Watch assemblers who build mid-sized runs of classic hand-wound watches need a movement they can buy uncased, fit with their own dial, hands and case, and have serviced for decades. We want to sell them a hand-wound mechanical watch movement with small seconds. One crown winds it and sets the hands.

It comes regulated, with a stem and a service crown. The hour wheel and its washer go on with the dial, so they are supplied loose. The clear lid of the shipping box doubles as their dish on the bench.

The case keeps out water and dust, and holds the movement by two clamp screws from the back. Dials have two copper feet and are made to suit us. The watch is worn daily and sometimes dropped.

This is a middle-priced movement: cost matters, but not before timekeeping and repair. We make 100,000 a year. Our shop and its partners cast, mill, turn, grind, hob (module 0.3 and coarser), tap (M1.4 and larger), stamp, etch, form wire, mould metal and plastics, heat-treat and plate. Trade specialists supply watch components.

| Item | Target or limit |
|---|---|
| Plate diameter (case) | 36.6 mm |
| Stem axis below dial seat (case) | 2.1 mm |
| Dial seat to highest point of back | 5.2 mm at most |
| Holes of hour, minute, seconds hands | 2.00, 1.15, 0.27 mm |
| Crown thread | 1.20 x 0.25 mm |
| Small seconds | at 6 o'clock, 9.0 to 11.5 mm from centre |
| Run on one winding | 40 h or more |
| Beats an hour, for timing machines | 18,000, 21,600 or 28,800 |
| Balance swing, fully wound | 270° or more each way |
| Force to shift the crown | 2 to 8 N |
| Pull that the crown withstands | 10 N |
| Fall | 1 m onto hardwood (ISO 1413), taken as 5000 g |
| Mass with lid | 30 g at most |
| Rim of shipping tray | 38.6 mm outside, 3 mm high, open at the stem |

## Design

**Where the height goes**

The case fixes two things: a 36.6 mm plate, and a stem 2.1 mm below the dial seat. If the plate is 2.1 thick, the stem's axis lies on the joint between plate and bridges. Each then carries half of a round bed, and the stem's pinions drop in from the dial side, through a window. Bridges 2.5 thick bring the frame to 4.6 mm.

A single back plate would be cheaper than several bridges, but the barrel and four train arbors would have to find their holes at once, and the balance could not come out alone. I use a barrel bridge (barrel and centre arbor), a train bridge (third, fourth and escape), a small pallet bridge and a balance cock. All but the pallet bridge are free-cutting brass, milled on both sides and nickel plated. That suits jewel seats, threads and many levels in one piece. A solid brass disc of this size would weigh 41 g (1052 mm² x 4.6 mm x 8.5 mg/mm³), so the pockets matter for mass too.

**Forty hours, and a seconds hand in the right place**

The barrel drives the centre pinion, which turns once an hour. With 54 teeth on 8 leaves a barrel turn lasts 6.75 h. A bought spring of 1.5 x 0.18 x 420 mm, in a 14.5 mm bore round a 3.6 mm core, has about 19.0 coils when wound and 10.6 when run down. That gives 8.4 turns. I count on seven of them, so 47 h. Ten leaves would be smoother, but give 5.4 h a turn and 38 h, which misses the target.

The seconds hand sits straight on the fourth arbor, 10.2 mm from the centre, so nothing between them can flutter. The train is 80:10 and 60:8, exactly 60 turns an hour. Then 84:7 and a 15-tooth escape wheel give 8 x 7.5 x 12 x 30 = 21,600 beats. At 28,800, the same balance at the same swing and quality would take (4/3)³ = 2.4 times the power. At 18,000 it would need less, but a wrist disturbs a slow balance more.

The spring gives about 20 N mm, so the centre arbor gets 20/6.75 = 3.0 N mm and the escape wheel 0.004. Pivots follow: 0.89 mm at the centre, 0.34 for third and fourth, 0.10 for escape, pallets and balance. All run in ruby, with 0.01 of play and 0.04 of end play in the train. With pallet stones and impulse pin that makes 17 jewels.

Our hobs stop at module 0.3, which is what barrel and centre pinion have. The other train wheels (module 0.10 to 0.16) are blanked from brass strip with their teeth, and their bores shaved. The pinions that they drive are moulded in stainless steel with parallel-sided leaves, then their seats and pivots are turned and hardened. The thinnest leaf is 0.11. We can't rivet hardened arbors, so each wheel is pressed up to a shoulder, on a flat or a spline.

**A balance that survives the floor**

Balance, staff and roller weigh about 0.17 g. At 5000 g that is 8 N, or 4 N on each pivot. Taken 0.1 mm from the root of a 0.10 pivot it means 4 x 0.1/(π x 0.1³/32) = 4,100 MPa, and no steel stands that. A thicker pivot would cost swing. So both balance jewels sit in bought spring-loaded settings. They give sideways by 0.04 until the staff's 0.30 shank meets the 0.38 bore.

The cock's tongue, 0.55 thick, takes the same blow. I estimate about 240 MPa in it, still to be tested. Half-hard C360 yields at about 300; if the tongue bends, it must be thicker.

The regulator and the stud carrier are slit rings that grip the upper setting, under its 0.15 thick head. The regulator changes the rate, the carrier evens the beat, and only friction holds them.

**One crown, two jobs**

Pushed in, the stem's square turns a sliding pinion, whose saw teeth drive the winding pinion, the crown wheel and the ratchet wheel. Full wind needs 20 x 15/38 = 7.9 N mm at the crown; I allow 10 with friction. Turned back, the saw teeth ride over each other. The crown wheel turns anticlockwise under its screw, so that screw is left-handed.

Pulled out by 0.9 mm, the stem swings a setting lever. Its nose moves a yoke, which slides the pinion into the first of two setting wheels. A spring arm on the jumper, the plate that covers this work, clicks over the lever's pin and holds either position.

The cannon pinion carries the minute hand and must slip when the hands are set. Two shallow dents grip a groove in the centre arbor, with about 1.5 N mm by estimate. That is half of what the full spring gives the arbor, so setting the hands back should not reverse the train. The motion work is 36:12 and 40:10, exactly 12:1.

The flat steel pieces are blanked. Steel pieces of more complex form (both stem pinions, setting lever, cannon pinion) are moulded in stainless steel and hardened. The stem is turned, and its square milled. The setting lever's screw is made here; the other screws, the crown, jewels, shock settings, mainspring and hairspring are bought. Screw threads are M1.4 x 0.2, our smallest tap; only the dial screws are smaller (M0.8), and cut their own thread.

**Putting it together**

Jewels, lower setting, yoke post and dial screws go into the plate, and wheels onto their pinions. The barrel is filled and closed. Train and barrel stand in the plate, and the two large bridges go on. Their steady pins are 0.98 in holes of 1.00. Winding wheels, click spring and click follow; then fork, pallet bridge, balance and cock, and the hairspring's stud snaps into its carrier.

On the dial side come the stem pinions, stem, setting lever, cannon pinion, yoke and its spring, setting wheels, minute wheel and jumper, then the hands for testing.

**Against the brief**

- Plate diameter: met, 36.6 mm. The rim is plain, so the case must provide the ledge.
- Stem axis: met, 2.1 mm.
- Height: met, 4.65 mm of 5.2, over the cock's shock setting.
- Hand seats: met, 2.01, 1.16 and 0.28 mm, a light press in each hand.
- Crown thread: met, 1.20 x 0.25 mm.
- Small seconds: met, 10.2 mm (9.0 to 11.5) at 6 o'clock.
- Run: met by calculation, 47 h against 40.
- Beats: met, 21,600. Timing machines must be set to a lift angle of 38°.
- Swing: to be tested, and it may be missed. The balance has room for 335° each way, but I estimate 250 to 290° fully wound, depending on its losses. The remedy would be a wider spring, for which the height limit leaves some room.
- Crown force: to be tested. I estimate 3 N out and 3.6 N in, before friction.
- Crown pull: met by calculation. 10 N bends the lever's 0.6 mm pin with 10 x 0.37/(π x 0.6³/32) = 174 MPa. The pin stops on a strap of the plate, only 0.2 thick where it crosses the stem's bed: 10/(0.6 x 0.2) = 83 MPa of pressure. Taken as a beam held at both ends, 1.5 long and 0.64 wide, the strap bends with 10 x 1.5/8/(0.2 x 0.64²/6) = 137 MPa. That is under half the brass's yield point; the pin's hardened steel stands over 1,000.
- Fall: to be tested, once the barrel's drum is changed. The 0.10 pivots of escape wheel and fork have no sprung jewels; their bending must be worked out, and their arbors lightened if need be. The mainspring (0.89 g, so 44 N) can shift the barrel's cover by 0.15 until the plate stops it, as the press holds only some 14 N. The drum needs an undercut for the cover to snap into.
- Mass: met, 26 g with lid, of 30.
- Tray: fit met, grip to be tested. The lid, moulded in clear polystyrene, has six ribs that narrow from 38.7 to 38.4 mm across. With the rim 3 mm in, they press on it by 0.06 a side. Turned over, the lid is the dish for hour wheel and washer.
- Dial and case: met. Two 1.0 mm holes take the dial's feet, each with its screw, and two M1.4 threads take the clamp screws from the back.
- Service and cost: not shown. Wear needs a long running test, and the price needs quotes.

Some weak spots stay open. The plate is only 0.41 thick over the barrel under the graining, and open where the recesses of the hour wheel and the first setting wheel meet the barrel's; its bending under the whole barrel in a fall, not just those 44 N, must be worked out. The click spring's recess leaves 0.4 of the barrel bridge. That spring gives the click about 0.3 N mm by estimate, so I want it tried on the first sample, and bent further open if it is weak. The cannon pinion snaps on by just 0.01; a punch on its neck can tighten it. The seconds hand has no pipe and grips over 0.2 mm, so buyers must be asked for one with a pipe. Jewel seats are 0.01 under the jewel, with limits of +0.002/-0.012 or +0.002/-0.02. That is near the best we can hold, so they need gauging.

design.py (build123d, millimetres) builds the pieces and their assembly, and ends with product, the parts list, where each made piece names the folder of its shop programs. Its other words: bodies: what moves as one, the first standing still; joins: how the copies of a body hold; joints: a tree, each at 0 in the pose drawn; loose: taken away before the rest moves; stops: copies that meet at the end of a range; couples: gears, screws, belts and cables; followers: pushed along until they touch; springs: their two ends; order: each copy with the way it comes from, and how far; show: about six seconds of the product at work; stands: false if it is held, hung or bolted down; mounted: what a wall, door or bench holds; pushed: stays until it is moved on; part_of: the larger machine; limbs: a latch, tab or flap that bends as part of its piece; yearly: how many are made in a year; spec: the ratings, loads, sizes and flows of such a product; aside: pushed off its place meanwhile; tolerances: datums, sizes and fits that matter, by piece. Part 1 of 3:

FILE: design.py
"""Hand-wound lever movement with small seconds, dial side up. Its hour wheel and dial washer lie in the lid of its box."""
from math import acos, asin, atan2, cos, degrees, dist, pi, radians, sin, sqrt, tan

from build123d import *


def polar(r, angle, about=(0, 0)):
    return about[0] + r * cos(radians(angle)), about[1] + r * sin(radians(angle))


def bearing(a, b):
    return degrees(atan2(b[1] - a[1], b[0] - a[0]))


# Every level (_Z) is measured from the dial face; a flat piece's level is that of its underside.
# Outlines are corners (x, y, radius). Turned pieces are steps (diameter, top), from the top down. A _ROOM is a pocket's radius or outline.
PLAY, CLOSE, PIVOT_PLAY, SHAKE = 0.05, 0.03, 0.01, 0.02  # running fit, close one, fit of pivots, end play at each end
LOOSE, TIGHT, BITE, PINCH = 0.1, 0.01, 0.05, 0.04  # running fit in a punched or moulded hole, press fit, that of a spline, undersize of a slit ring

MILLED_BAND, SEAT_BAND, ARBOR_BAND, PIN_BAND, PIN_HOLE_BAND = [-0.02, 0.002], [-0.012, 0.002], [-0.005, 0.012], [-0.01, 0], [0, 0.02]
PIN_POSITION, POSITION = 0.022, 0.032  # zone for the axis of a steady pin, and of a hole

# Main plate
PLATE_D, PLATE_T, EDGE = 36.6, 2.1, 0.1  # fits a 16 1/2 ligne case
GRAIN_FROM, GRAIN_RINGS, GRAIN_STEP, GRAIN_PITCH, GRAIN_SECTORS = 5.4, 7, 2, 1.6, 6  # rings of overlapping spots on the dial face
GRAIN_BALL, GRAIN_DEPTH = 16, 0.09  # the spots are hollow instead of brushed
CENTRE, BARREL, FOURTH, ESCAPE = (0, 0), (8.25, -4.5), (-10.2, 0), (-10.5, 4.7)
THIRD = (-5.85, -3.3)
LEVER_LINE, PALLET_SPAN, FORK_SPAN = 41, 3.5, 4.9
PALLET = polar(PALLET_SPAN, LEVER_LINE, ESCAPE)
BALANCE = polar(FORK_SPAN, LEVER_LINE, PALLET)
MINUTE, IDLER, SETTING, YOKE, LEVER = (-4.45, -2.15), (-2.4, -7.3), (0, -9.85), (-8.25, -13.1), (2.15, -16.85)
POST_Z, SEAT_Z, KEYLESS_Z, MINUTE_Z = -0.3, -0.6, -1.15, -1.5
POST_D, MINUTE_POST_D, YOKE_FOOT_D = 1.45, 0.85, 2
SEATS = [(CENTRE, 4.55), ((-4.3, -8), 4.75)]  # hour wheel, jumper
MINUTE_ROOM, KEYLESS_ROOMS = 4.2, [(CENTRE, 1.9), (IDLER, 2.25), (SETTING, 2.3), (YOKE, 1.75)]
RIM_NOTCH = (polar(18.9, 164.5), 0.9)
BARREL_Z, ESCAPEMENT_Z, PALLET_SEAT_Z = -0.5, -0.8, -1.7
DRUM_ROOM, BALANCE_ROOM, ESCAPE_ROOM, ROLLER_ROOM, PALLET_ROOM, BANKING_W = 7.9, 6.1, 3.4, 2.3, (2.6, 6.2), 1.6
CORNER = 0.8  # least radius in a pocket
PLAIN_HOLES = {3: [(12.4, 5.3), (-14.3, -5.75)], 2.1: [(5.9, 14.9), (-16.8, 1.85), (-4.25, -16.25)],
               1.8: [(-7.45, 5.1)], 1.4: [(-9.5, 7.6)], 1.1: [(4.5, -8.25)]}  # for fixtures, and to see stones and barrel
DIAL_FEET, FOOT_D, FOOT_CONE_D = [(9.75, 12.15), (-11.6, -9.8)], 1, 2.9
DIAL_SCREWS, DIAL_SCREW_ROOM = [(10.25, 10.95), (-10.95, -10.95)], 1.25
PIN_D, STEADY_D, PIN_L, SINK_D, SINK_DEPTH, DIMPLE_DEPTH = 1, 0.98, 0.9, 1.5, 0.6, 0.3
SPARE_HOLES = [(11.35, 7.9), (15.5, 4.3), (-13.4, 10.8), (-15.6, 0.1), (-17.25, -0.55), (-11.35, -5.6)]
CASING_HOLES = [(12.45, 11.9), (-11.1, -13.1)]  # tapped for the clamp screws of the case, which go in from the back

# Screws: each engages a diameter or more. They are M1.4 x 0.2 (ISO 261 fine), the smallest tap
THREAD, PITCH, SCREW_HOLE_D, HEAD_ROOM_D, HEAD_Z, SLOT_W = 1.4, 0.2, 1.5, 2.4, -3.6, 0.25
BRIDGE_SCREW, SHORT_SCREW, WHEEL_SCREW = (2.2, 0.8, 3), (1.9, 0.25, 1.8), (4.4, 0.35, 1.4)  # head diameter and height, length
DIAL_THREAD, DIAL_SCREW_L, DIAL_SCREW_Z = 0.8, 0.9, -1.6  # the two dial screws cut their own thread
DIAL_HEAD, DIAL_SKIRT, DIAL_FLAT = (1.2, 0.5), (1.9, 0.15), 0.7  # diameter and height; the foot passes the skirt's flat
JUMPER_SCREW = (-5.55, -8.1)
BARREL_SCREWS, BARREL_PINS = [(-7, -15.1), (15.85, 1.75), (9.25, 8)], [(6.7, -14.35), (14.8, 6.8)]
TRAIN_SCREWS, TRAIN_PINS = [(-12.8, -7.85), (-14.25, 7.55)], [(-16.7, -4.1), (-15.95, 6.15)]
COCK_SCREWS, COCK_PINS = [(3.5, 15.3)], [(0.75, 16.8), (8.25, 14)]
PALLET_BRIDGE_R, PALLET_SCREW_ANGLE, PALLET_PIN_ANGLE = 4, 84, 51
PALLET_SCREWS = [polar(-PALLET_BRIDGE_R, LEVER_LINE + side * PALLET_SCREW_ANGLE, BALANCE) for side in (1, -1)]
PALLET_PINS = [polar(-PALLET_BRIDGE_R, LEVER_LINE + side * PALLET_PIN_ANGLE, BALANCE) for side in (1, -1)]

# Bridges
BRIDGE_R, BEVEL, PALLET_BRIDGE_W, PALLET_BRIDGE_T = 18.1, 0.8, 3.6, 0.4
BACK_Z, TRAIN_Z, BARREL_ROOF_Z, WINDING_Z, COCK_Z, SHOCK_Z, INDEX_Z = -4.6, -3.8, -3.1, -3.65, -3.55, -3.7, -4.1
BARREL_BRIDGE = [(-9.2, -10.6, 3), (-6.2, -6.3, 4), (-2.9, -3.4, 2), (-2.2, 2, 1.5), (1.2, 4, 3), (8, 9.8, 2),
                 (20, 10, 0), (20, -20, 0), (-9.2, -20, 0)]
TRAIN_BRIDGE = [(-20, -12, 0), (-12.1, -9.35, 2), (-3.3, -3.2, 1.5), (-7.8, 1.5, 3), (-9, 5.8, 2), (-12.5, 9.5, 2), (-20, 10, 0),
                (-20, 5, 0), (-15.2, 4, 2), (-15.2, -0.8, 2), (-20, -2, 0)]
BALANCE_COCK = [(-1, 20, 0), (-1, 15.6, 3), (-7.2, 10.7, 2), (-4.3, 7.2, 2), (2, 11.4, 4), (8, 12.5, 1), (13, 17, 0)]
TRAIN_ROOMS, INDEX_ROOM = [(CENTRE, 6.7), (THIRD, 5.5), (FOURTH, 4.8), (ESCAPE, 2.2)], 4.3
BARREL_ROOMS = [(BARREL, 8.6), (polar(2, bearing(CENTRE, BARREL), BARREL), 7.5)]  # open at the rim

# Jewels: catalogue diameter and hole. Each seat is TIGHT smaller
CENTRE_JEWEL, TRAIN_JEWEL, FINE_JEWEL, JEWEL_T, OIL_CUP = (2, 0.9), (1.2, 0.35), (1.1, 0.11), 0.4, 0.2
CENTRE_SEAT, TRAIN_SEAT, FINE_SEAT = (d - TIGHT for d, _ in (CENTRE_JEWEL, TRAIN_JEWEL, FINE_JEWEL))
CENTRE_PIVOT, TRAIN_PIVOT, FINE_PIVOT = (hole - PIVOT_PLAY for _, hole in (CENTRE_JEWEL, TRAIN_JEWEL, FINE_JEWEL))  # polished when hard
SHOCK_D, SHOCK_H, CAP_D, LYRE_D, LYRE_BORE, LYRE_T, LYRE_LOBE_R, LYRE_EYE_R = 2.5, 0.8, 1.7, 2.1, 1.6, 0.08, 0.55, 0.4
SHOCK_BORE, SHOCK_FLOOR, BALANCE_JEWEL_T, CAP_Z, CAP_T = 0.38, 0.12, 0.18, 0.42, 0.23
SHOCK_HEAD_D, SHOCK_HEAD_H = 3.1, 0.15  # on the cock it keeps the stud carrier and the regulator

# Going train: a barrel turn lasts 6.75 hours; 8 x 7.5 x 12 x 30 = 21,600 beats an hour
# The finest hob cuts barrel and centre pinion; finer wheels are blanked with their teeth, and finer pinions moulded
WHEEL, LEAF, MOTION, WINDING = (1.5, 1.1, 1.1), (1.05, 0.65, 1.5), (1.35, 1.15, 1.55), (1.3, 1.1, 1.4)  # tooth width, addendum, dedendum in modules
BARREL_N, CENTRE_LEAVES, HOB_M, CENTRE_SHIFT, BACKLASH = 54, 8, 0.3, 0.3, 0.02
CENTRE_N, THIRD_LEAVES, THIRD_N, FOURTH_LEAVES, FOURTH_N, ESCAPE_LEAVES, ESCAPE_N = 80, 10, 60, 8, 84, 7, 15
CENTRE_M = 2 * dist(CENTRE, THIRD) / (CENTRE_N + THIRD_LEAVES)
THIRD_M = 2 * dist(THIRD, FOURTH) / (THIRD_N + FOURTH_LEAVES)
FOURTH_M = 2 * dist(FOURTH, ESCAPE) / (FOURTH_N + ESCAPE_LEAVES)
WHEEL_T, CENTRE_WHEEL_Z, THIRD_WHEEL_Z, FOURTH_WHEEL_Z, FORK_Z = 0.2, -3.55, -2.5, -2.9, -1.55
CENTRE_LEAVES_TOP, FOURTH_LEAVES_TOP, ESCAPE_LEAVES_SPAN, LEAVES_Z = -2.3, -2.2, (-2.55, -3.05), -3.7
SPOKES, SPOKE_W, SPOKE_FILLET, RIM_W, SPLINE_D, SEAT_D, SEAT_FLAT = 5, 0.5, 0.15, 0.7, 2.2, 0.7, 0.1
UPPER, LOWER, PIVOT_L, PIVOT_END = -PLATE_T - SHAKE, TRAIN_Z + SHAKE, 0.45, 0.04  # the arbors' shoulders; a pivot's length and end radius
CENTRE_SHOULDER_D, CANNON_SEAT_D, CANNON_Z, CANNON_TOP = 1.5, 0.77, -1.1, 2.25

# Hands: standard holes of 2.00, 1.15 and 0.27. An hour hand passes between the two with 0.2 to spare each side
HOUR_HOLE, MINUTE_HOLE, SECONDS_HOLE, HAND_T, MINUTE_HAND_Z, SECONDS_HAND_Z, SECONDS_SEAT_Z = 2, 1.15, 0.27, 0.2, 1.9, 1.1, 0.4
MINUTE_HAND, MINUTE_HUB, MINUTE_SLOT, MINUTE_ANGLE = [(0, 0.72), (12.5, 0.72), (13.7, 0.08)], 1.05, (1.3, 12.4, 0.55), 86
SECONDS_HAND, SECONDS_HUB, SECONDS_ANGLE = [(-1.9, 0.25), (5.5, 0.1)], 0.65, -38

# Arbors
CENTRE_ARBOR = [(CANNON_SEAT_D, CANNON_TOP), (CENTRE_PIVOT, CANNON_Z), (CENTRE_SHOULDER_D, UPPER),
                (HOB_M * (CENTRE_LEAVES + 2 + 2 * CENTRE_SHIFT), CENTRE_LEAVES_TOP), (SPLINE_D + BITE, CENTRE_WHEEL_Z + WHEEL_T),
                (CENTRE_SHOULDER_D, LEAVES_Z), (CENTRE_PIVOT, LOWER), (0, LOWER - PIVOT_L)]
SNAP_GROOVE = [(CANNON_SEAT_D, 0.66), (0.71, -0.4), (CANNON_SEAT_D, -0.5)]  # diameter, level: its back taper draws the cannon pinion onto the shoulder
THIRD_ARBOR = [(TRAIN_PIVOT, UPPER + PIVOT_L), (SEAT_D + TIGHT, UPPER), (TRAIN_PIVOT, LOWER), (0, LOWER - PIVOT_L)]
FOURTH_ARBOR = [(SECONDS_HOLE + TIGHT, SECONDS_HAND_Z + HAND_T), (TRAIN_PIVOT, SECONDS_SEAT_Z), *THIRD_ARBOR[1:]]
ESCAPE_ARBOR = [(FINE_PIVOT, ESCAPEMENT_Z + JEWEL_T), (SEAT_D + TIGHT, ESCAPEMENT_Z - SHAKE), (1.3, FORK_Z), (0.35, ESCAPE_LEAVES_SPAN[0]),
                (FINE_PIVOT, LOWER), (0, LOWER - PIVOT_L)]
THIRD_PINION = dict(steps=THIRD_ARBOR, leaves=THIRD_LEAVES, module=CENTRE_M, span=(THIRD_WHEEL_Z, LEAVES_Z), seat=(UPPER, THIRD_WHEEL_Z))
FOURTH_PINION = dict(steps=FOURTH_ARBOR, leaves=FOURTH_LEAVES, module=THIRD_M, span=(FOURTH_LEAVES_TOP, FOURTH_WHEEL_Z + WHEEL_T),
                     seat=(FOURTH_WHEEL_Z + WHEEL_T, LOWER))
ESCAPE_PINION = dict(steps=ESCAPE_ARBOR, leaves=ESCAPE_LEAVES, module=FOURTH_M, span=ESCAPE_LEAVES_SPAN, seat=(ESCAPEMENT_Z - SHAKE, FORK_Z))

# Escapement and balance: 38 degrees of lift, 3 Hz
ESCAPE_R, HEEL_R, ESCAPE_ROOT_R, ESCAPE_PHASE = 3, 3.08, 2.3, -29.2
CLUB_TOOTH = [(ESCAPE_ROOT_R, -17), (2.85, -5.3), (HEEL_R, -2.5), (ESCAPE_R, 0), (ESCAPE_ROOT_R, -8)]  # radius, angle
SWING, LOCK, RUN, DRAW, EMBRACE, STONE_ARC, STONE_L, STONE_T = 7.5, 2.5, 0.5, 14, 30, 8, 1.3, 0.3  # lock and draw are those on the banking
FORK_NECK, FORK_HORN = 3.1, [(3.75, 0.95), (3.95, 0.75), (3.58, 0.21), (3.3, 0.21)]
FORK_HEAD = [(-0.35, -1, 0.2), (-0.5, -2.15, 0.1), (0.55, -2.45, 0.3), (0.85, -1.5, 0.4), (0.45, -0.6, 0.3), (0.45, 1, 0.5), (0.8, 2.2, 0.3),
             (0.1, 2.95, 0.3), (-0.85, 2.25, 0.1), (-0.2, 1.3, 0.3), (-0.35, 0.6, 0.3)]
FORK_HOLE, STAFF_D, GUARD_D, GUARD_X, GUARD_TIP, GUARD_BEND = 0.4, 0.6, 0.3, 2.85, 4.2, 0.3
PALLET_ARBOR = [(FINE_PIVOT, ESCAPEMENT_Z + JEWEL_T), (STAFF_D, ESCAPEMENT_Z - SHAKE), (FORK_HOLE + TIGHT, FORK_Z + WHEEL_T),
                (FINE_PIVOT, PALLET_SEAT_Z + SHAKE), (0, PALLET_SEAT_Z - JEWEL_T)]
IMPULSE_R, IMPULSE_HOLE, IMPULSE_L, ROLLER_R, ROLLER_T, ROLLER_Z = 1.3, 0.4, 0.95, 1.8, 0.6, -2.25
IMPULSE_D, SAFETY_R, SAFETY_Z, CRESCENT_X, CRESCENT_D = IMPULSE_HOLE - SHAKE, 0.78, -1.15, 1.1, 1
ROLLER = [(2 * SAFETY_R, SAFETY_Z + WHEEL_T), (1.2, SAFETY_Z), (2 * ROLLER_R, ROLLER_Z + ROLLER_T), (0, ROLLER_Z)]
BALANCE_R, BALANCE_RIM, BALANCE_T, BALANCE_Z, BALANCE_HOLE, AMPLITUDE = 5.6, 0.6, 0.4, -2.9, 1.1, 270
POISE, POISE_DEPTH = (BALANCE_R - BALANCE_RIM / 2, 0, BALANCE_T), 0.14  # a drill's point takes off the heavy side; place and depth vary from one balance to the next
# In a knock the jewels give: sideways a shank meets the setting's bore after 0.04, endways its shoulder meets the setting's face after PLAY
SHANK_D, SHANK_IN, PIVOT_CONE = 0.3, 0.22, 0.09
BALANCE_STAFF = [(FINE_PIVOT, ESCAPEMENT_Z + CAP_Z - SHAKE), (SHANK_D, ESCAPEMENT_Z + SHANK_IN), (STAFF_D + TIGHT, ESCAPEMENT_Z - PLAY), (1.6, ROLLER_Z),
                 (BALANCE_HOLE + TIGHT, BALANCE_Z + BALANCE_T), (STAFF_D + TIGHT, BALANCE_Z), (SHANK_D, SHOCK_Z + PLAY), (FINE_PIVOT, SHOCK_Z - SHANK_IN),
                 (0, SHOCK_Z - CAP_Z + SHAKE)]
STAFF_CHAMFERS = [(BALANCE_STAFF[step][1], size) for step, size in ((1, PIVOT_CONE), (2, PLAY), (-3, PLAY), (-2, PIVOT_CONE))]  # level, size
HAIR_T, HAIR_H, HAIR_Z, HAIR_COILS, HAIR_PITCH, COLLET_R, COLLET_Z, COLLET_SLIT = 0.034, 0.15, -3.35, 10, 0.21, 0.55, -3.45, 0.1
INDEX_T, INDEX_R, INDEX_SLIT, STUD_ANGLE, STUD_D, STUD_NECK = 0.2, 1.7, 0.25, 140, 0.8, 0.6
STUD = [(STUD_D, HAIR_Z + 2 * HAIR_H), (STUD_NECK, INDEX_Z), (STUD_D, INDEX_Z - INDEX_T), (0, INDEX_Z - INDEX_T - EDGE)]
REGULATOR_Z, CURB_R, CURB_W, CURB_Y, CURB_H, CURB_SLIT, POINTER_ANGLE = -4.5, 3.8, 0.7, 1.75, 1.4, (0.16, 0.4), 72
CURB_X, CURB_RANGE = -sqrt(CURB_R ** 2 - (CURB_Y - INDEX_T / 2) ** 2), [-74, 124]
STUD_ARM, STUD_SLOT = [(0, 0.55), (CURB_R + 0.5, 0.55)], [(2, 0.25), (CURB_R + 0.2, 0.25), (CURB_R + 0.5, 0.35)]
REGULATOR_ARMS = [(CURB_X - CURB_W / 2, 0.3), (-2, 0.3), (0, 0.6), (3.3, 0.12)]

# Barrel: a spring of 1.5 x 0.18 x 420 gives 8.4 turns and about 20 N mm; 7 turns are in use (47 hours)
DRUM_D, DRUM_BORE, COVER_D, COVER_T, DRUM_TOP, DRUM_TEETH_TOP, DRUM_FLOOR_Z, DRUM_Z = 15.4, 14.5, 14.9, 0.3, -0.65, -2.4, -2.55, -2.9
BARREL_PIVOT, COVER_HOLE, CORE_D, DRUM_HOLE, BARREL_NECK, ARBOR_SQUARE, ARBOR_THREAD_L = 1.1, 2, 3.6, 3, 2.5, 2, 1.8
COVER_GRIP, PRY_D = 0.03, 0.8  # the drum's lip stretches 0.2 %, and springs back
SPRING_T, SPRING_H, SPRING_COILS, SPRING_Z, EYE_H, EYE_ARC, TONGUE_ARC = 0.18, 1.5, 15, -2.5, 0.7, (-55, -20), 20
HOOK_R, HOOK_H, NOTCH_R, NOTCH_D = 2.05, 0.6, 1.9, 1.5
HOOK_Z = SPRING_Z + (SPRING_H - HOOK_H) / 2
NOTCH = polar(NOTCH_R, EYE_ARC[1] + 2 * degrees(asin(NOTCH_D / 4 / NOTCH_R)))  # it undercuts the hook's face

# Winding wheels and click: 21 turns of the crown, at up to 10 N mm, wind it fully
STEEL_T, WINDING_N, CROWN_N, RATCHET_N, CROWN_WHEEL = 0.5, 15, 45, 38, (0, -9.9)
WINDING_M = 2 * dist(CROWN_WHEEL, BARREL) / (CROWN_N + RATCHET_N)
RATCHET_Z, BOSS_Z, BOSS_D, RING_D, CROWN_ROOM, RATCHET_ROOM = -4.2, -4.25, 2.15, 3.6, 5.8, 5
BARREL_ARBOR = [(BARREL_PIVOT - PLAY, -PLAY), (COVER_HOLE - PLAY, BARREL_Z - SHAKE), (CORE_D, DRUM_TOP - COVER_T - SHAKE),
                (DRUM_HOLE - PLAY, DRUM_FLOOR_Z + SHAKE), (BARREL_NECK - PLAY, BARREL_ROOF_Z + SHAKE), (0, RATCHET_Z)]
RING_BORE, RING = BOSS_D - PLAY, [(RING_D - LOOSE, WINDING_Z), (0, BOSS_Z)]  # it stands over its boss, so that the screw clamps it
CLICK_R, CLICK_SPAN, BEAK_ANGLE, CLICK_LEAD, CLICK_LEAN = 1.7, 9.65, 90, 28.5, 160.5
CLICK_BEAK = [(0, -CLICK_R, 0), (4.7, -CLICK_R, 0.3), (6.2, 0, 0.05), (4, -0.35, 2), (0.8, 1.2, 0)]
CLICK_ROOM = [(-2.6, -3.5, CORNER), (4.4, -3.5, 2), (7.8, 0.2, 0), (5, 2.6, 0), (-2.6, 2.6, 2.5)]
CLICK_SPRING = dict(wire=0.2, centre=(0, 0), radius=1.25, headings=(35, 35), legs=(4.2, 2.7))  # it lies round the boss, in a recess under the click
CLICK_RECESS, RECESS_Z = [CLICK_ROOM[0], (3.7, -3.5, CORNER), (3.7, 0, CORNER), (1.1, 2.6, 2), CLICK_ROOM[-1]], -3.5
TANG_HOLE, TANG_HOLE_D, TANG_H, TANG_BEND = (2.8, -0.7), 0.8, 0.8, 0.4  # the spring's tang stands in a hole of the click
PRELOAD = 10  # degrees by which both wire springs are squeezed shut when fitted

# Stem and its pinions: their z runs outward from the centre of the plate
STEM_THREAD, STEM_PITCH, HUB_D, PILOT_D, STEM_D, SQUARE, PULL = 1.2, 0.25, 1.5, 1, 1.45, 1.07, 0.9  # takes crowns of tap 1.20
STEM_END, HUB_END, GROOVE, GROOVE_W, GROOVE_D, COLLAR, SQUARE_END, PILOT_END, STEM_TIP, TIP_R = 30.7, 18, 16.5, 0.7, 0.8, 15.9, 15.1, 11.1, 8.2, 0.45
STEM = [(STEM_THREAD, STEM_END), (HUB_D - PLAY, HUB_END), (GROOVE_D, GROOVE + GROOVE_W / 2), (HUB_D - PLAY, GROOVE - GROOVE_W / 2),
        (STEM_D - LOOSE, COLLAR), (PILOT_D - PLAY, PILOT_END), (0, STEM_TIP)]

CLUTCH_D, CLUTCH_N, CLUTCH_SLOPE, CLUTCH_LASH, CLUTCH_H, CLUTCH, WINDING_TEETH, WINDING_HUB_D = 2.5, 10, 17, 3, 0.3, 14.8, (15.05, 15.7), 2.1
NECK, NECK_W, NECK_D, CONTRATE, CONTRATE_N, CONTRATE_H, CONTRATE_BORE = 13.55, 0.85, 1.8, 12.1, 11, 0.6, 1.5
CONTRATE_TOOTH, SETTING_CHAMFER = [(0, 0.02), (0.22, 0.1), (CONTRATE_H + EDGE, 0.1)], 0.15  # from the point back; both lead the teeth into mesh
PLATE_WINDOW, WINDING_WINDOW = (3, 10.7), 4.6  # width and inner end; width
BRIDGE_WINDOW = (3.4, 10.95)
PIN_SLOT_END = 17.66  # stops the setting lever, and so the stem, when the crown is pulled
STEM_BEDS = [(HUB_D, 15.6, PLATE_D / 2), (PILOT_D, STEM_TIP - PLAY + PILOT_D / 2, CONTRATE)]  # diameter, from, to; the inner end stops a push
CROWN_D, CROWN_FROM, CROWN_TO, CROWN_EDGE, FLUTES, FLUTE_D, FLUTE_DEPTH = 6.2, 29.1, 31.6, 0.15, 26, 0.6, 0.18

# Motion work: 36/12 x 40/10 = 12 minute-hand turns to one of the hour hand
CANNON_N, MINUTE_N, MINUTE_LEAVES, HOUR_N, IDLER_N, SETTING_N = 12, 36, 10, 40, 18, 16
MOTION_M = 2 * dist(CENTRE, MINUTE) / (CANNON_N + MINUTE_N)
HOUR_M = 2 * dist(CENTRE, MINUTE) / (MINUTE_LEAVES + HOUR_N)
SETTING_FOOT = MOTION_M * (SETTING_N / 2 + MOTION[1]) - SETTING_CHAMFER
MINUTE_HOLES, MINUTE_HOLES_R, MINUTE_HOLES_D, HOUR_Z, HOUR_T = 3, 2.1, 1.4, -0.55, 0.3  # the third hole lies under the jumper
PIPE_BORE = 1.4  # leaves a wall of 0.3
MINUTE_SEAT_D, RIVET_D, RIVET_H, RIVET_TAIL = 1.5, 2, 0.3, 0.6  # the minute pinion's riveted end
HOUR_PIPE = [(HOUR_HOLE + TIGHT, 2.25), (2.3, 0.45), (HOUR_HOLE + 2 * TIGHT, HOUR_T), (0, 0)]
CANNON = [(MINUTE_HOLE + TIGHT, CANNON_TOP), (PIPE_BORE - PLAY, MINUTE_HAND_Z), (1, 1.4), (PIPE_BORE - PLAY, -0.3), (0, HOUR_Z)]
CANNON_BORE, DENT_GAP, DENT_Z, DENT_R = CANNON_SEAT_D + CLOSE, CANNON_SEAT_D - TIGHT, 0.55, 4  # the dents are moulded instead of punched

# Setting work
LEVER_STOP, DETENT_R, DETENT_ANGLE, DETENT_D, STEM_PIN_D, STEM_PIN_L = 23.5, 3.55, 36, 0.6, 0.6, 0.5
SETTING_LEVER = [(-0.4, -16.15, 0.3), (-0.4, -16.8, 0.3), (2.2, -18.05, 0.9), (4.4, -16.65, 3), (5.95, -14.5, 0.8), (4.7, -13.45, 2), (3, -13.1, 0.3),
                 (2.55, -14.15, 0.4), (2.8, -15.1, 0.8), (2.1, -15.9, 0.8)]
LEVER_HOLE_D, LEVER_BOSS_Z, LEVER_SHANK_D = 2.15, -2.3, 1.7
LEVER_SCREW = [(THREAD, SEAT_Z), (LEVER_SHANK_D - PLAY, LEVER_BOSS_Z + SHAKE), (2.1, HEAD_Z - CLOSE + SHAKE), (0, -4.3)]
LEVER_SLOT_W, LEVER_SLOT_DEPTH = 0.4, 0.35
YOKE_R, YOKE_TURN = 1.55, 6
YOKE_POST = [(POST_D - LOOSE, POST_Z), (YOKE_FOOT_D + TIGHT, KEYLESS_Z), (0, -PLATE_T)]
YOKE_SPRING = dict(wire=0.3, centre=(-8.8, -9.65), radius=1.3, headings=(-21, -15.5), legs=(6, 5.4))
YOKE_ARM = [(-8, -13.7, 0), (-3, -13.75, 8), (0, -13.92, 0), (1.95, -14.05, 0.3), (2.9, -13.05, 0.2), (2.4, -12.25, 0.4), (1.35, -13.35, 0.6),
            (-1.5, -13.2, 4), (-4.45, -12.35, 0.5), (-6, -12.6, 2), (-8, -12.2, 0)]
JUMPER_T = 0.35  # its arm is drawn 0.1 into the lever's pin, and bends 0.5 % on the crest: the crown clicks out with 3 N, and in with 3.6 N
NOTCHES = [(3.5, -12, 0.1), (3.82, -1, 0.2), (3.38, 11, 0.05), (4, 27, 0.3), (3.05, 31, 0.1)]  # about the lever's screw; one pointed crest parts them
JUMPER = [(-6.7, -2.7, 0.4), (-5.9, -2.7, 0.4), (-4.9, -3.7, 1.5), (-2, -3.8, 0.6), (-0.9, -7.4, 2), (1.4, -8.5, 1.4), (1.3, -11.25, 1.3), (-3.6, -10.35, 0.3),
          (-3.8, -11.25, 0.5), (-1.4, -12.4, 6), (1.2, -12.9, 6), (3.4, -12.6, 3), (5.6, -12.7, 1.4), (6.05, -14.6, 1.5), (5.8, -15.45, 0.2),
          *[(*polar(r, DETENT_ANGLE + a, LEVER), corner) for r, a, corner in NOTCHES],
          (2.8, -13.1, 0.3), (1.15, -13.4, 6), (-1.5, -13.05, 6), (-4.4, -11.9, 0.45), (-5.1, -14.95, 0.6), (-10, -12.1, 1), (-10.5, -10.8, 0.8), (-8.6, -8.9, 1.5)]
WALL_ANGLE = YOKE_SPRING["headings"][0]
SPRING_WALL = polar(YOKE_SPRING["radius"] + YOKE_SPRING["wire"] / 2, WALL_ANGLE + 90, YOKE_SPRING["centre"])  # the yoke spring's fixed leg lies along it
KEYLESS_POCKET = [(-3, -20, CORNER), (6.8, -20, CORNER), (7.6, -14, 2), (6.8, -12.9, 1.5), (4.5, -11.85, 4), (2.9, -10.7, 1), (0, -10, 0),
                  (*polar(7.3, WALL_ANGLE, SPRING_WALL), 0), (*polar(-2.2, WALL_ANGLE, SPRING_WALL), 1.45),
                  (-10.2, -11.9, 1), (-7.5, -14.4, CORNER), (-5.4, -15.2, CORNER), (-3.9, -14.35, 0.4), (-2.8, -15.5, 1.5)]

# Box lid and what lies in it
LID, LID_ANGLE, LID_D, LID_H, LID_WALL, LID_DRAFT, LID_FILLET = (42.3, 7.2), 85, 41.4, 5, 1, 1, 0.6
LID_PANEL_D, LID_NOTCH, LID_RIBS, LID_RIB_R, LID_RIB = 31, (2.3, 2.7, 85), 6, 19.8, (0.6, 0.45)
LOOSE_WHEEL, LOOSE_WASHER, WASHER_D, WASHER_HOLE, WASHER_T, WASHER_BOW = (36.7, 10.3), (43.5, 0.6), 5, 2.4, 0.05, 10
FACE = CROWN_D / 2 + PLATE_T  # height of the dial face above the floor
CUT = Mode.SUBTRACT


def outline(corners):
    """A polygon with rounded corners."""
    with BuildSketch() as s:
        add(Face(Wire.make_polygon([c[:2] for c in corners])))
        for x, y, r in corners:
            if r:
                fillet(s.vertices().sort_by_distance((x, y, 0))[0], r)
    return s.sketch


def discs(circles, *shapes, posts=()):
    """Circles (centre, radius) and other shapes as one area, less the posts that stand in it."""
    with BuildSketch() as s:
        for shape in shapes:
            add(shape)
        for group, mode in ((circles, Mode.ADD), (posts, CUT)):
            for centre, r in group:
                with Locations(centre):
                    Circle(r, mode=mode)
    return s.sketch


def mirrored(half):
    """A polygon that is symmetric about x."""
    return outline([(x, -y, 0) for x, y in half] + [(x, y, 0) for x, y in reversed(half)])


def layer(area, z0, z1, mode=Mode.ADD):
    """Extrudes an area between two levels of the piece in hand."""
    extrude(area.moved(Pos(0, 0, min(z0, z1))), abs(z1 - z0), dir=(0, 0, 1), mode=mode)


def holes(places, d, z0, z1):
    layer(discs([(p, d / 2) for p in places]), z0, z1, CUT)


def turned(steps, mode=Mode.ADD):
    """Revolves steps about the z axis of the piece in hand."""
    points = [(d / 2, 0, z) for (d, top), (_, end) in zip(steps, steps[1:]) for z in (top, end)]
    revolve(Face(Wire.make_polygon([(0, 0, steps[0][1]), *points, (0, 0, steps[-1][1])])), Axis.Z, mode=mode)


def toothed(tooth, count):
    return Face(Wire([edge.rotate(Axis.Z, 360 * k / count) for k in range(count) for edge in tooth.edges()]))


def ogival(count, module, form):
    """Watch teeth with ogival tips; one lies on +x. Flanks are radial, but parallel on the train's leaves and the winding teeth, for a stout root."""
    width, addendum, dedendum = (module * f for f in form)
    r = module * count / 2
    half, root = degrees(width / 2 / r), r - dedendum
    foot = half * r / root if form in (LEAF, WINDING) else half
    with BuildLine() as tooth:
        for side in (-1, 1):
            flank = Line(polar(root, side * foot), polar(r, side * half))
            TangentArc(flank @ 1, (r + addendum, 0), tangent=flank % 1)
        Line(polar(root, foot), polar(root, 360 / count - foot))
    return toothed(tooth, count)


def involute(count, shift=0):
    """Hobbed teeth of 20 degrees; one lies on +x."""
    r, pressure = HOB_M * count / 2, radians(20)
    root, tip, base = r - HOB_M * (1.25 - shift), r + HOB_M * (1 + shift), r * cos(pressure)

    def half(at):
        roll = acos(min(1, base / at))
        return degrees((HOB_M * (pi / 2 + 2 * shift * tan(pressure)) - BACKLASH) / 2 / r + tan(pressure) - pressure - tan(roll) + roll)
    with BuildLine() as tooth:
        for side in (-1, 1):
            ThreePointArc(*[polar(at, side * half(at)) for at in (root, r, tip)])
        ThreePointArc(polar(tip, -half(tip)), (tip, 0), polar(tip, half(tip)))
        Line(polar(root, half(root)), polar(root, 360 / count - half(root)))
    return toothed(tooth, count)


def flatted(d, across=None):
    """A round with one driving flat, or with four that are so far across."""
    with BuildSketch() as s:
        Circle(d / 2)
        with Locations((0 if across else -SEAT_FLAT, 0)):
            Rectangle(across or d, across or 2 * d, mode=Mode.INTERSECT)
    return s.sketch


def crossings(hub, rim, spokes, width=SPOKE_W, corner=SPOKE_FILLET):
    """The windows between a wheel's spokes."""
    with BuildSketch() as s:
        Circle(rim)
        Circle(hub, mode=CUT)
        with PolarLocations(rim / 2, spokes):
            Rectangle(rim + width, width, mode=CUT)
        fillet(s.vertices(), corner)
    return s.sketch


def sector(inner, outer, start, end):
    """A piece of a ring, between two angles."""
    with BuildSketch() as s:
        add(outline([(0, 0, 0), (*polar(2 * outer, start), 0), (*polar(2 * outer, end), 0)]))
        Circle(outer, mode=Mode.INTERSECT)
        Circle(inner, mode=CUT)
    return s.sketch


def spiral(radii, t):
    """A coiled strip of half turns that cross the x axis at these radii, beginning on +x."""
    with BuildSketch() as s:
        with BuildLine():
            sides = [[(r + off) * (-1) ** k for k, r in enumerate(radii)] for off in (-t / 2, t / 2)]
            for xs in sides:
                for a, b in zip(xs, xs[1:]):
                    ThreePointArc((a, 0), ((a + b) / 2, (b - a) / 2), (b, 0))
            for end in (0, -1):
                Line((sides[0][end], 0), (sides[1][end], 0))
        make_face()
    return s.sketch


def blanked(t, shape, *openings, origin=(0, 0)):
    """A flat piece with its openings."""
    with BuildPart() as p:
        with BuildSketch(Pos(-origin[0], -origin[1])):
            add(shape)
            for opening in openings:
                add(opening, mode=CUT)
        extrude(amount=t)
    return p.part


def disc(d, centre=(0, 0)):
    return discs([(centre, d / 2)])


def mesh(a, count, angle, b, other):
    """The angle at which the wheel at b engages the one at a."""
    return bearing(b, a) + (180 - (angle - bearing(a, b)) * count) % 360 / other


# The angle at which each wheel stands
ESCAPE_A = LEVER_LINE + ESCAPE_PHASE
FOURTH_A = mesh(ESCAPE, ESCAPE_LEAVES, ESCAPE_A, FOURTH, FOURTH_N)
THIRD_A = mesh(FOURTH, FOURTH_LEAVES, FOURTH_A, THIRD, THIRD_N)
CENTRE_A = mesh(THIRD, THIRD_LEAVES, THIRD_A, CENTRE, CENTRE_N)
BARREL_A = mesh(CENTRE, CENTRE_LEAVES, CENTRE_A, BARREL, BARREL_N)
CROWN_A, SETTING_A = -90 + 180 / CROWN_N, -90 + 180 / SETTING_N
RATCHET_A = mesh(CROWN_WHEEL, CROWN_N, CROWN_A, BARREL, RATCHET_N)
IDLER_A = mesh(SETTING, SETTING_N, SETTING_A, IDLER, IDLER_N)
MINUTE_A = mesh(IDLER, IDLER_N, IDLER_A, MINUTE, MINUTE_N) - 3 * 360 / MINUTE_N
CANNON_A = mesh(MINUTE, MINUTE_N, MINUTE_A, CENTRE, CANNON_N)
BEAK_A = BEAK_ANGLE - (BEAK_ANGLE - RATCHET_A) % (360 / RATCHET_N) + 180 / RATCHET_N  # the nearest gap
CLICK = polar(CLICK_SPAN, BEAK_A - CLICK_LEAD, BARREL)
CLICK_A = bearing(BARREL, CLICK) + CLICK_LEAN

# The plate's holes, by size
PIN_HOLES = BARREL_PINS + TRAIN_PINS + COCK_PINS
RIM_THREADS = BARREL_SCREWS + TRAIN_SCREWS + COCK_SCREWS + CASING_HOLES
TAPPED = RIM_THREADS + PALLET_SCREWS + [JUMPER_SCREW]
SINKS = [(SINK_D, PIN_HOLES + SPARE_HOLES + RIM_THREADS, -SINK_DEPTH), (SINK_D, PALLET_SCREWS + PALLET_PINS, -DIMPLE_DEPTH)]
PLATE_HOLES = [*PLAIN_HOLES.items(), (FOOT_D, SPARE_HOLES + DIAL_FEET), (DIAL_THREAD - PITCH, DIAL_SCREWS), (BARREL_PIVOT, [BARREL]), (LEVER_HOLE_D, [LEVER])]
PLATE_SEATS = [(SHOCK_D - TIGHT, [BALANCE], 0), (YOKE_FOOT_D, [YOKE], KEYLESS_Z), (CENTRE_SEAT, [CENTRE], KEYLESS_Z),  # sized from the train side to this level
               (TRAIN_SEAT, [THIRD, FOURTH], MINUTE_Z), (PIN_D, PIN_HOLES, PIN_L + EDGE - PLATE_T), (FINE_SEAT, [ESCAPE, PALLET], ESCAPEMENT_Z + JEWEL_T)]


def grain_spots():
    """The spots of one sector."""
    rings = [GRAIN_FROM + GRAIN_STEP * k for k in range(GRAIN_RINGS)]
    counts = [round(2 * pi * r / GRAIN_PITCH / GRAIN_SECTORS) for r in rings]
    return [polar(r, 360 / GRAIN_SECTORS * (k + ring / 3) / count) for ring, (r, count) in enumerate(zip(rings, counts)) for k in range(count)]


def dial_pockets():
    """Level and area of each pocket in the dial side."""
    posts = [(MINUTE, (MINUTE_POST_D - LOOSE) / 2), (IDLER, (POST_D - LOOSE) / 2), (SETTING, (POST_D - LOOSE) / 2)]
    return [(POST_Z, discs([RIM_NOTCH] + [(p, 1) for p, _ in posts])),
            (SEAT_Z, discs(SEATS + [(p, DIAL_SCREW_ROOM) for p in DIAL_SCREWS], posts=posts)),
            (KEYLESS_Z, discs(KEYLESS_ROOMS, outline(KEYLESS_POCKET), posts=posts)),
            (MINUTE_Z, discs([(MINUTE, MINUTE_ROOM)], posts=posts))]


def train_pockets():
    """Level and area of each pocket in the train side. The fork banks on the corners of its channel"""
    with BuildSketch(Pos(PALLET) * Rot(Z=LEVER_LINE)) as fork:
        RectangleRounded(*PALLET_ROOM, CORNER)
        Rectangle(FORK_SPAN, BANKING_W, align=(Align.MIN, Align.CENTER))
    return [(PALLET_SEAT_Z, discs([(BALANCE, BALANCE_ROOM)], posts=[(p, STEADY_D / 2) for p in PALLET_PINS])),
            (DIAL_SCREW_Z, discs([(p, DIAL_SKIRT[0] / 2 + LOOSE) for p in DIAL_SCREWS])),
            (ESCAPEMENT_Z, discs([(ESCAPE, ESCAPE_ROOM), (BALANCE, ROLLER_ROOM)], fork.sketch)),
            (BARREL_Z, discs([(BARREL, DRUM_ROOM)]))]


def pinion_window(width, end):
    return outline([(-width / 2, -COLLAR, CORNER), (width / 2, -COLLAR, CORNER), (width / 2, -end, CORNER), (-width / 2, -end, CORNER)])


def winding_window():
    with BuildSketch() as s:
        with Locations((0, PILOT_D / 2 - COLLAR)):
            SlotOverall(WINDING_WINDOW, PILOT_D)
    return s.sketch


def channel(d, inner, outer):
    """Cuts a round-ended bed along the stem."""
    with BuildSketch(Plane.XY.offset(-PLATE_T)) as s:
        with Locations((0, -(inner + outer) / 2)):
            SlotCenterToCenter(outer - inner, d, rotation=90)
        split(bisect_by=Plane.YZ)
    revolve(s.sketch.faces(), Axis((0, 0, -PLATE_T), (0, 1, 0)), mode=CUT)


def graining():
    """A block whose top is the grained dial face."""
    with BuildPart() as p:
        turned([(2 * PLATE_D, SHAKE), (0, -2 * PLATE_T)])
        with PolarLocations(0, GRAIN_SECTORS), Locations(*[(x, y, -GRAIN_DEPTH) for x, y in grain_spots()]):
            Sphere(GRAIN_BALL / 2, arc_size2=-80, align=(Align.CENTER, Align.CENTER, Align.MIN), mode=CUT)
    return p.part


def make_main_plate():
    with BuildPart() as p:
        turned([(PLATE_D, 0), (0, -PLATE_T)])
        chamfer(p.edges().sort_by(Axis.Z)[-1], EDGE)
        for z, area in dial_pockets():
            layer(area, 0, z, CUT)
        for z, area in train_pockets():
            layer(area, -PLATE_T, z, CUT)
        with BuildSketch(mode=Mode.PRIVATE) as pin_slot:
            SlotCenterPoint((0, -COLLAR), (0, PILOT_D / 2 - PIN_SLOT_END), PILOT_D)
        for window in (pinion_window(*PLATE_WINDOW), winding_window(), pin_slot.sketch):
            layer(window, 0, -PLATE_T, CUT)
        for bed in STEM_BEDS:
            channel(*bed)
        for d, places, *_ in PLATE_HOLES + PLATE_SEATS + [(THREAD, TAPPED)]:
            holes(places, d, 0, -PLATE_T)
        for d, places, z in SINKS:
            holes(places, d, 0, z)
        with Locations(*DIAL_FEET):
            CounterSinkHole(FOOT_D / 2, FOOT_CONE_D / 2, counter_sink_angle=90)
        add(graining(), mode=Mode.INTERSECT)
    return p.part


def steady_pins(pins):
    return discs([(pin, STEADY_D / 2) for pin in pins])


def bridge(corners, screws, pins, inside, outside, bores):
    """A bridge with its steady pins, its pockets on both sides, and its holes."""
    with BuildPart() as p:
        turned([(2 * BRIDGE_R, -PLATE_T), (0, BACK_Z)])
        chamfer(p.edges().sort_by(Axis.Z)[0], BEVEL)
        layer(outline(corners), -PLATE_T, BACK_Z, Mode.INTERSECT)
        layer(steady_pins(pins), -PLATE_T, PIN_L - PLATE_T)
        for face, pockets in ((-PLATE_T, inside), (BACK_Z, outside)):
            for z, area in pockets:
                layer(area, face, z, CUT)
        for d, places in bores + [(SCREW_HOLE_D, screws)]:
            holes(places, d, -PLATE_T, BACK_Z)
        holes(screws, HEAD_ROOM_D, HEAD_Z, BACK_Z)
    return p.part

def barrel_bridge_plan():
    bosses = [(c, (BOSS_D - LOOSE) / 2) for c in (CROWN_WHEEL, CLICK)]
    click_room, recess = (outline(room).moved(Pos(CLICK) * Rot(Z=CLICK_A)) for room in (CLICK_ROOM, CLICK_RECESS))
    return dict(corners=BARREL_BRIDGE, screws=BARREL_SCREWS, pins=BARREL_PINS,
                inside=[(LEVER_BOSS_Z - LOOSE, disc(HEAD_ROOM_D, LEVER)), (BARREL_ROOF_Z, discs(BARREL_ROOMS)),
                        (TRAIN_Z, discs(TRAIN_ROOMS[:2], pinion_window(*BRIDGE_WINDOW)))],
                outside=[(RATCHET_Z, disc(HEAD_ROOM_D, CROWN_WHEEL)), (BOSS_Z, disc(HEAD_ROOM_D, CLICK)),
                         (WINDING_Z, discs([(CROWN_WHEEL, CROWN_ROOM), (BARREL, RATCHET_ROOM)], click_room, posts=bosses)),
                         (RECESS_Z, discs([], recess, posts=bosses[1:]))],
                bores=[(BARREL_NECK, [BARREL]), (CENTRE_SEAT, [CENTRE])])


def train_bridge_plan():
    return dict(corners=TRAIN_BRIDGE, screws=TRAIN_SCREWS, pins=TRAIN_PINS, inside=[(TRAIN_Z, discs(TRAIN_ROOMS))], outside=[],
                bores=[(TRAIN_SEAT, [THIRD, FOURTH]), (FINE_SEAT, [ESCAPE])])


def balance_cock_plan():
    return dict(corners=BALANCE_COCK, screws=COCK_SCREWS, pins=COCK_PINS, inside=[(COCK_Z, discs([(BALANCE, BALANCE_ROOM)]))],
                outside=[(INDEX_Z, discs([(BALANCE, INDEX_ROOM)]))], bores=[(SHOCK_D - TIGHT, [BALANCE])])


def make_barrel_bridge():
    with BuildPart() as p:
        add(bridge(**barrel_bridge_plan()))
        layer(winding_window(), -PLATE_T, BACK_Z, CUT)
        for bed in STEM_BEDS:
            channel(*bed)
        holes([CROWN_WHEEL, CLICK], THREAD, -PLATE_T, BACK_Z)
        holes([LEVER], LEVER_SHANK_D, -PLATE_T, BACK_Z)
        holes([LEVER], HEAD_ROOM_D, HEAD_Z, BACK_Z)
    return p.part


def make_train_bridge():
    return bridge(**train_bridge_plan())


def make_balance_cock():
    return bridge(**balance_cock_plan())


def make_pallet_bridge():
    with BuildSketch() as s:
        with BuildLine(mode=Mode.PRIVATE):
            arc = CenterArc(BALANCE, PALLET_BRIDGE_R, LEVER_LINE + 180 - PALLET_SCREW_ANGLE, 2 * PALLET_SCREW_ANGLE)
        SlotArc(arc, PALLET_BRIDGE_W)
    openings = [disc(SCREW_HOLE_D, c) for c in PALLET_SCREWS] + [disc(PIN_D, c) for c in PALLET_PINS]
    return blanked(PALLET_BRIDGE_T, s.sketch, disc(FINE_SEAT, PALLET), *openings, origin=BALANCE)


def make_screw(head_d, head_h, length):
    with BuildPart() as p:
        turned([(head_d, head_h), (THREAD, 0), (0, -length)])
        chamfer(p.edges().sort_by(Axis.Z)[-1], EDGE / 2)
        with Locations((0, 0, head_h)):
            Box(head_d, SLOT_W, head_h, mode=CUT)
    return p.part


def make_dial_screw():
    """Half a turn drives the keen edge of its skirt 0.15 into the dial's copper foot."""
    with BuildPart() as p:
        turned([DIAL_HEAD, DIAL_SKIRT, (DIAL_THREAD, 0), (0, -DIAL_SCREW_L)])
        chamfer(p.edges().sort_by(SortBy.LENGTH).group_by(SortBy.LENGTH)[-1].sort_by(Axis.Z)[-1], EDGE)
        split(bisect_by=Plane.YZ.offset(DIAL_FLAT), keep=Keep.BOTTOM)
        with Locations((0, 0, DIAL_HEAD[1])):
            Box(DIAL_HEAD[0], SLOT_W, DIAL_HEAD[1], mode=CUT)
    return p.part


def make_jewel(d, hole, t=JEWEL_T, cup=OIL_CUP):
    """The flat face lies on z = 0; the oil cup and the edge that leads it into its seat are on top."""
    with BuildPart() as p:
        turned([(d, t), (0, 0)])
        chamfer(p.edges().sort_by(Axis.Z)[-1], EDGE)
        with Locations((0, 0, t)):
            CounterSinkHole(hole / 2, hole / 2 + cup, counter_sink_angle=120)
    return p.part


def make_shock_setting():
    """The lyre presses the jewels into a cone, which lets them give and centres them again."""
    with BuildPart() as p:
        turned([(SHOCK_D, SHOCK_H), (0, 0)])
        turned([(LYRE_D, SHOCK_H), (CAP_D + 2 * EDGE, CAP_Z + CAP_T), (SHOCK_BORE, SHOCK_FLOOR), (0, 0)], CUT)
        floor = p.edges().filter_by_position(Axis.Z, SHOCK_FLOOR, SHOCK_FLOOR)
        chamfer(floor.sort_by(SortBy.LENGTH)[-1], CAP_Z - BALANCE_JEWEL_T - SHOCK_FLOOR + 2 * EDGE)
    return p.part


def make_cock_setting():
    with BuildPart() as p:
        add(make_shock_setting())
        layer(discs([(CENTRE, SHOCK_HEAD_D / 2)], posts=[(CENTRE, LYRE_D / 2)]), SHOCK_H, SHOCK_H + SHOCK_HEAD_H)
    return p.part


def make_balance_jewel():
    return make_jewel(CAP_D, FINE_JEWEL[1], BALANCE_JEWEL_T, cup=EDGE / 2)


def make_cap_jewel():
    return blanked(CAP_T, disc(CAP_D))


def make_shock_spring():
    """A lyre whose four lobes bear on the cap jewel."""
    with BuildSketch() as s:
        Circle(LYRE_D / 2)
        Circle(LYRE_BORE / 2, mode=CUT)
        with PolarLocations(LYRE_D / 2, 4):
            Circle(LYRE_LOBE_R)
        with PolarLocations(LYRE_D / 2, 2):
            Circle(LYRE_EYE_R, mode=CUT)
        Circle(LYRE_D / 2, mode=Mode.INTERSECT)
    return blanked(LYRE_T, s.sketch)


def tongue_room():
    """A recess in the drum's wall: its end is the step that the mainspring's tongue butts against."""
    return sector(DRUM_BORE / 2 - SPRING_T, DRUM_BORE / 2 + SPRING_T, -TONGUE_ARC / 4, TONGUE_ARC).rotate(Axis.Z, RATCHET_A - BARREL_A)


def make_barrel_drum():
    with BuildPart() as p:
        turned([(DRUM_D, DRUM_TOP), (0, DRUM_Z)])
        layer(involute(BARREL_N), DRUM_TEETH_TOP, DRUM_Z)
        turned([(COVER_D, DRUM_TOP), (DRUM_BORE, DRUM_TOP - COVER_T), (DRUM_HOLE, DRUM_FLOOR_Z), (0, DRUM_Z)], CUT)
        layer(tongue_room(), DRUM_TOP, DRUM_FLOOR_Z, CUT)
    return p.part


def make_barrel_cover():
    """With a lead-in, and a notch to prise it out by."""
    with BuildPart() as p:
        turned([(COVER_D + COVER_GRIP, COVER_T), (0, 0)])
        chamfer(p.edges().sort_by(Axis.Z)[0], PLAY)
        holes([CENTRE], COVER_HOLE, 0, COVER_T)
        holes([(DRUM_BORE / 2, 0)], PRY_D, 0, COVER_T)
    return p.part


def hook_ramp():
    """The arbor's core, and the ramp that rises from it to the hook."""
    foot = polar(CORE_D / 2, degrees(acos(CORE_D / 2 / HOOK_R)))
    ramp = outline([(0, 0, 0), (foot[0], -foot[1], 0), (HOOK_R, 0, 0), (*foot, 0)])
    return discs([(CENTRE, CORE_D / 2)], ramp.rotate(Axis.Z, EYE_ARC[1]))


def make_barrel_arbor():
    with BuildPart() as p:
        turned(BARREL_ARBOR[:-1] + [(0, RATCHET_Z + STEEL_T)])
        layer(flatted(BARREL_NECK - PLAY, ARBOR_SQUARE), RATCHET_Z + STEEL_T, RATCHET_Z)
        layer(hook_ramp(), HOOK_Z, HOOK_Z + HOOK_H)
        holes([NOTCH], NOTCH_D, DRUM_TOP, HOOK_Z - PLAY)
        holes([CENTRE], THREAD, RATCHET_Z, RATCHET_Z + ARBOR_THREAD_L)
    return p.part


def make_mainspring():
    """The usual ends: an eye for the arbor's hook, and a tongue, welded on and pointing back, for the step in the drum."""
    inner, outer = CORE_D / 2 + SPRING_T / 2, DRUM_BORE / 2 - SPRING_T / 2
    with BuildPart() as p:
        layer(spiral([inner + (outer - inner) * k / (2 * SPRING_COILS) for k in range(2 * SPRING_COILS + 1)], SPRING_T), 0, SPRING_H)
        layer(sector(outer, DRUM_BORE / 2 + SPRING_T - SHAKE, 0, TONGUE_ARC), 0, SPRING_H)
        layer(sector(inner - SPRING_T, HOOK_R + PLAY, *EYE_ARC), (SPRING_H - EYE_H) / 2, (SPRING_H + EYE_H) / 2, CUT)
    return p.part


def round_ends(p, r):
    """Rounds both ends of an arbor, so that they find their holes."""
    edges = p.edges().sort_by(Axis.Z)
    fillet([edges[0], edges[-1]], r)


def make_centre_pinion():
    """The stubs of its leaves cut into the wheel like a knurl."""
    with BuildPart() as p:
        turned(CENTRE_ARBOR)
        round_ends(p, 2 * EDGE)
        revolve(Face(Wire.make_polygon([(d / 2, 0, z) for d, z in SNAP_GROOVE])), Axis.Z, mode=CUT)
        layer(involute(CENTRE_LEAVES, CENTRE_SHIFT), CANNON_TOP, BACK_Z, Mode.INTERSECT)
    return p.part


def pinion(steps, leaves, module, span, seat):
    """An arbor with its leaves, and a seat whose flat drives the wheel."""
    with BuildPart() as p:
        turned(steps)
        round_ends(p, PIVOT_END)
        layer(ogival(leaves, module, LEAF), *span)
        with Locations(((SEAT_D + TIGHT) / 2 - SEAT_FLAT, 0, sum(seat) / 2)):
            Box(SEAT_D, SEAT_D, seat[0] - seat[1], align=(Align.MIN, Align.CENTER, Align.CENTER), mode=CUT)
    return p.part


def make_third_pinion():
    return pinion(**THIRD_PINION)


def make_fourth_pinion():
    return pinion(**FOURTH_PINION)


def make_escape_pinion():
    return pinion(**ESCAPE_PINION)


def train_wheel(count, module, hub, seat):
    return blanked(WHEEL_T, ogival(count, module, WHEEL), crossings(hub, module * count / 2 - RIM_W, SPOKES), seat)


def make_centre_wheel():
    with BuildSketch() as spline:
        add(involute(CENTRE_LEAVES, CENTRE_SHIFT))
        Circle(SPLINE_D / 2, mode=Mode.INTERSECT)
    return train_wheel(CENTRE_N, CENTRE_M, hub=2, seat=spline.sketch)


def make_third_wheel():
    return train_wheel(THIRD_N, THIRD_M, hub=1.3, seat=flatted(SEAT_D))


def make_fourth_wheel():
    return train_wheel(FOURTH_N, FOURTH_M, hub=1.1, seat=flatted(SEAT_D))


def make_escape_wheel():
    teeth = outline([(*polar(r, a + 360 * k / ESCAPE_N), 0) for k in range(ESCAPE_N) for r, a in CLUB_TOOTH])
    return blanked(WHEEL_T, teeth, crossings(hub=0.8, rim=1.95, spokes=4, width=0.3), flatted(SEAT_D))


def stone(side):
    """The entry (-1) or exit (1) stone about the pallet arbor. A tooth leaves its locking corner after LOCK, and its far corner RUN before the banking."""
    def corner(r, angle, swing):
        return Vector(polar(r, side * EMBRACE + angle, (-PALLET_SPAN, 0))).rotate(Axis.Z, -side * swing)
    locking, far = corner(ESCAPE_R, -STONE_ARC / 2, SWING - LOCK), corner(HEEL_R, STONE_ARC / 2, RUN - SWING)
    along = locking.normalized().rotate(Axis.Z, DRAW - side * (90 + LOCK))
    back = locking + along * STONE_L
    return outline([(v.X, v.Y, 0) for v in (locking, back, far + along * (back - far).dot(along), far)])


def make_stone(side):
    return blanked(STONE_T, stone(side))
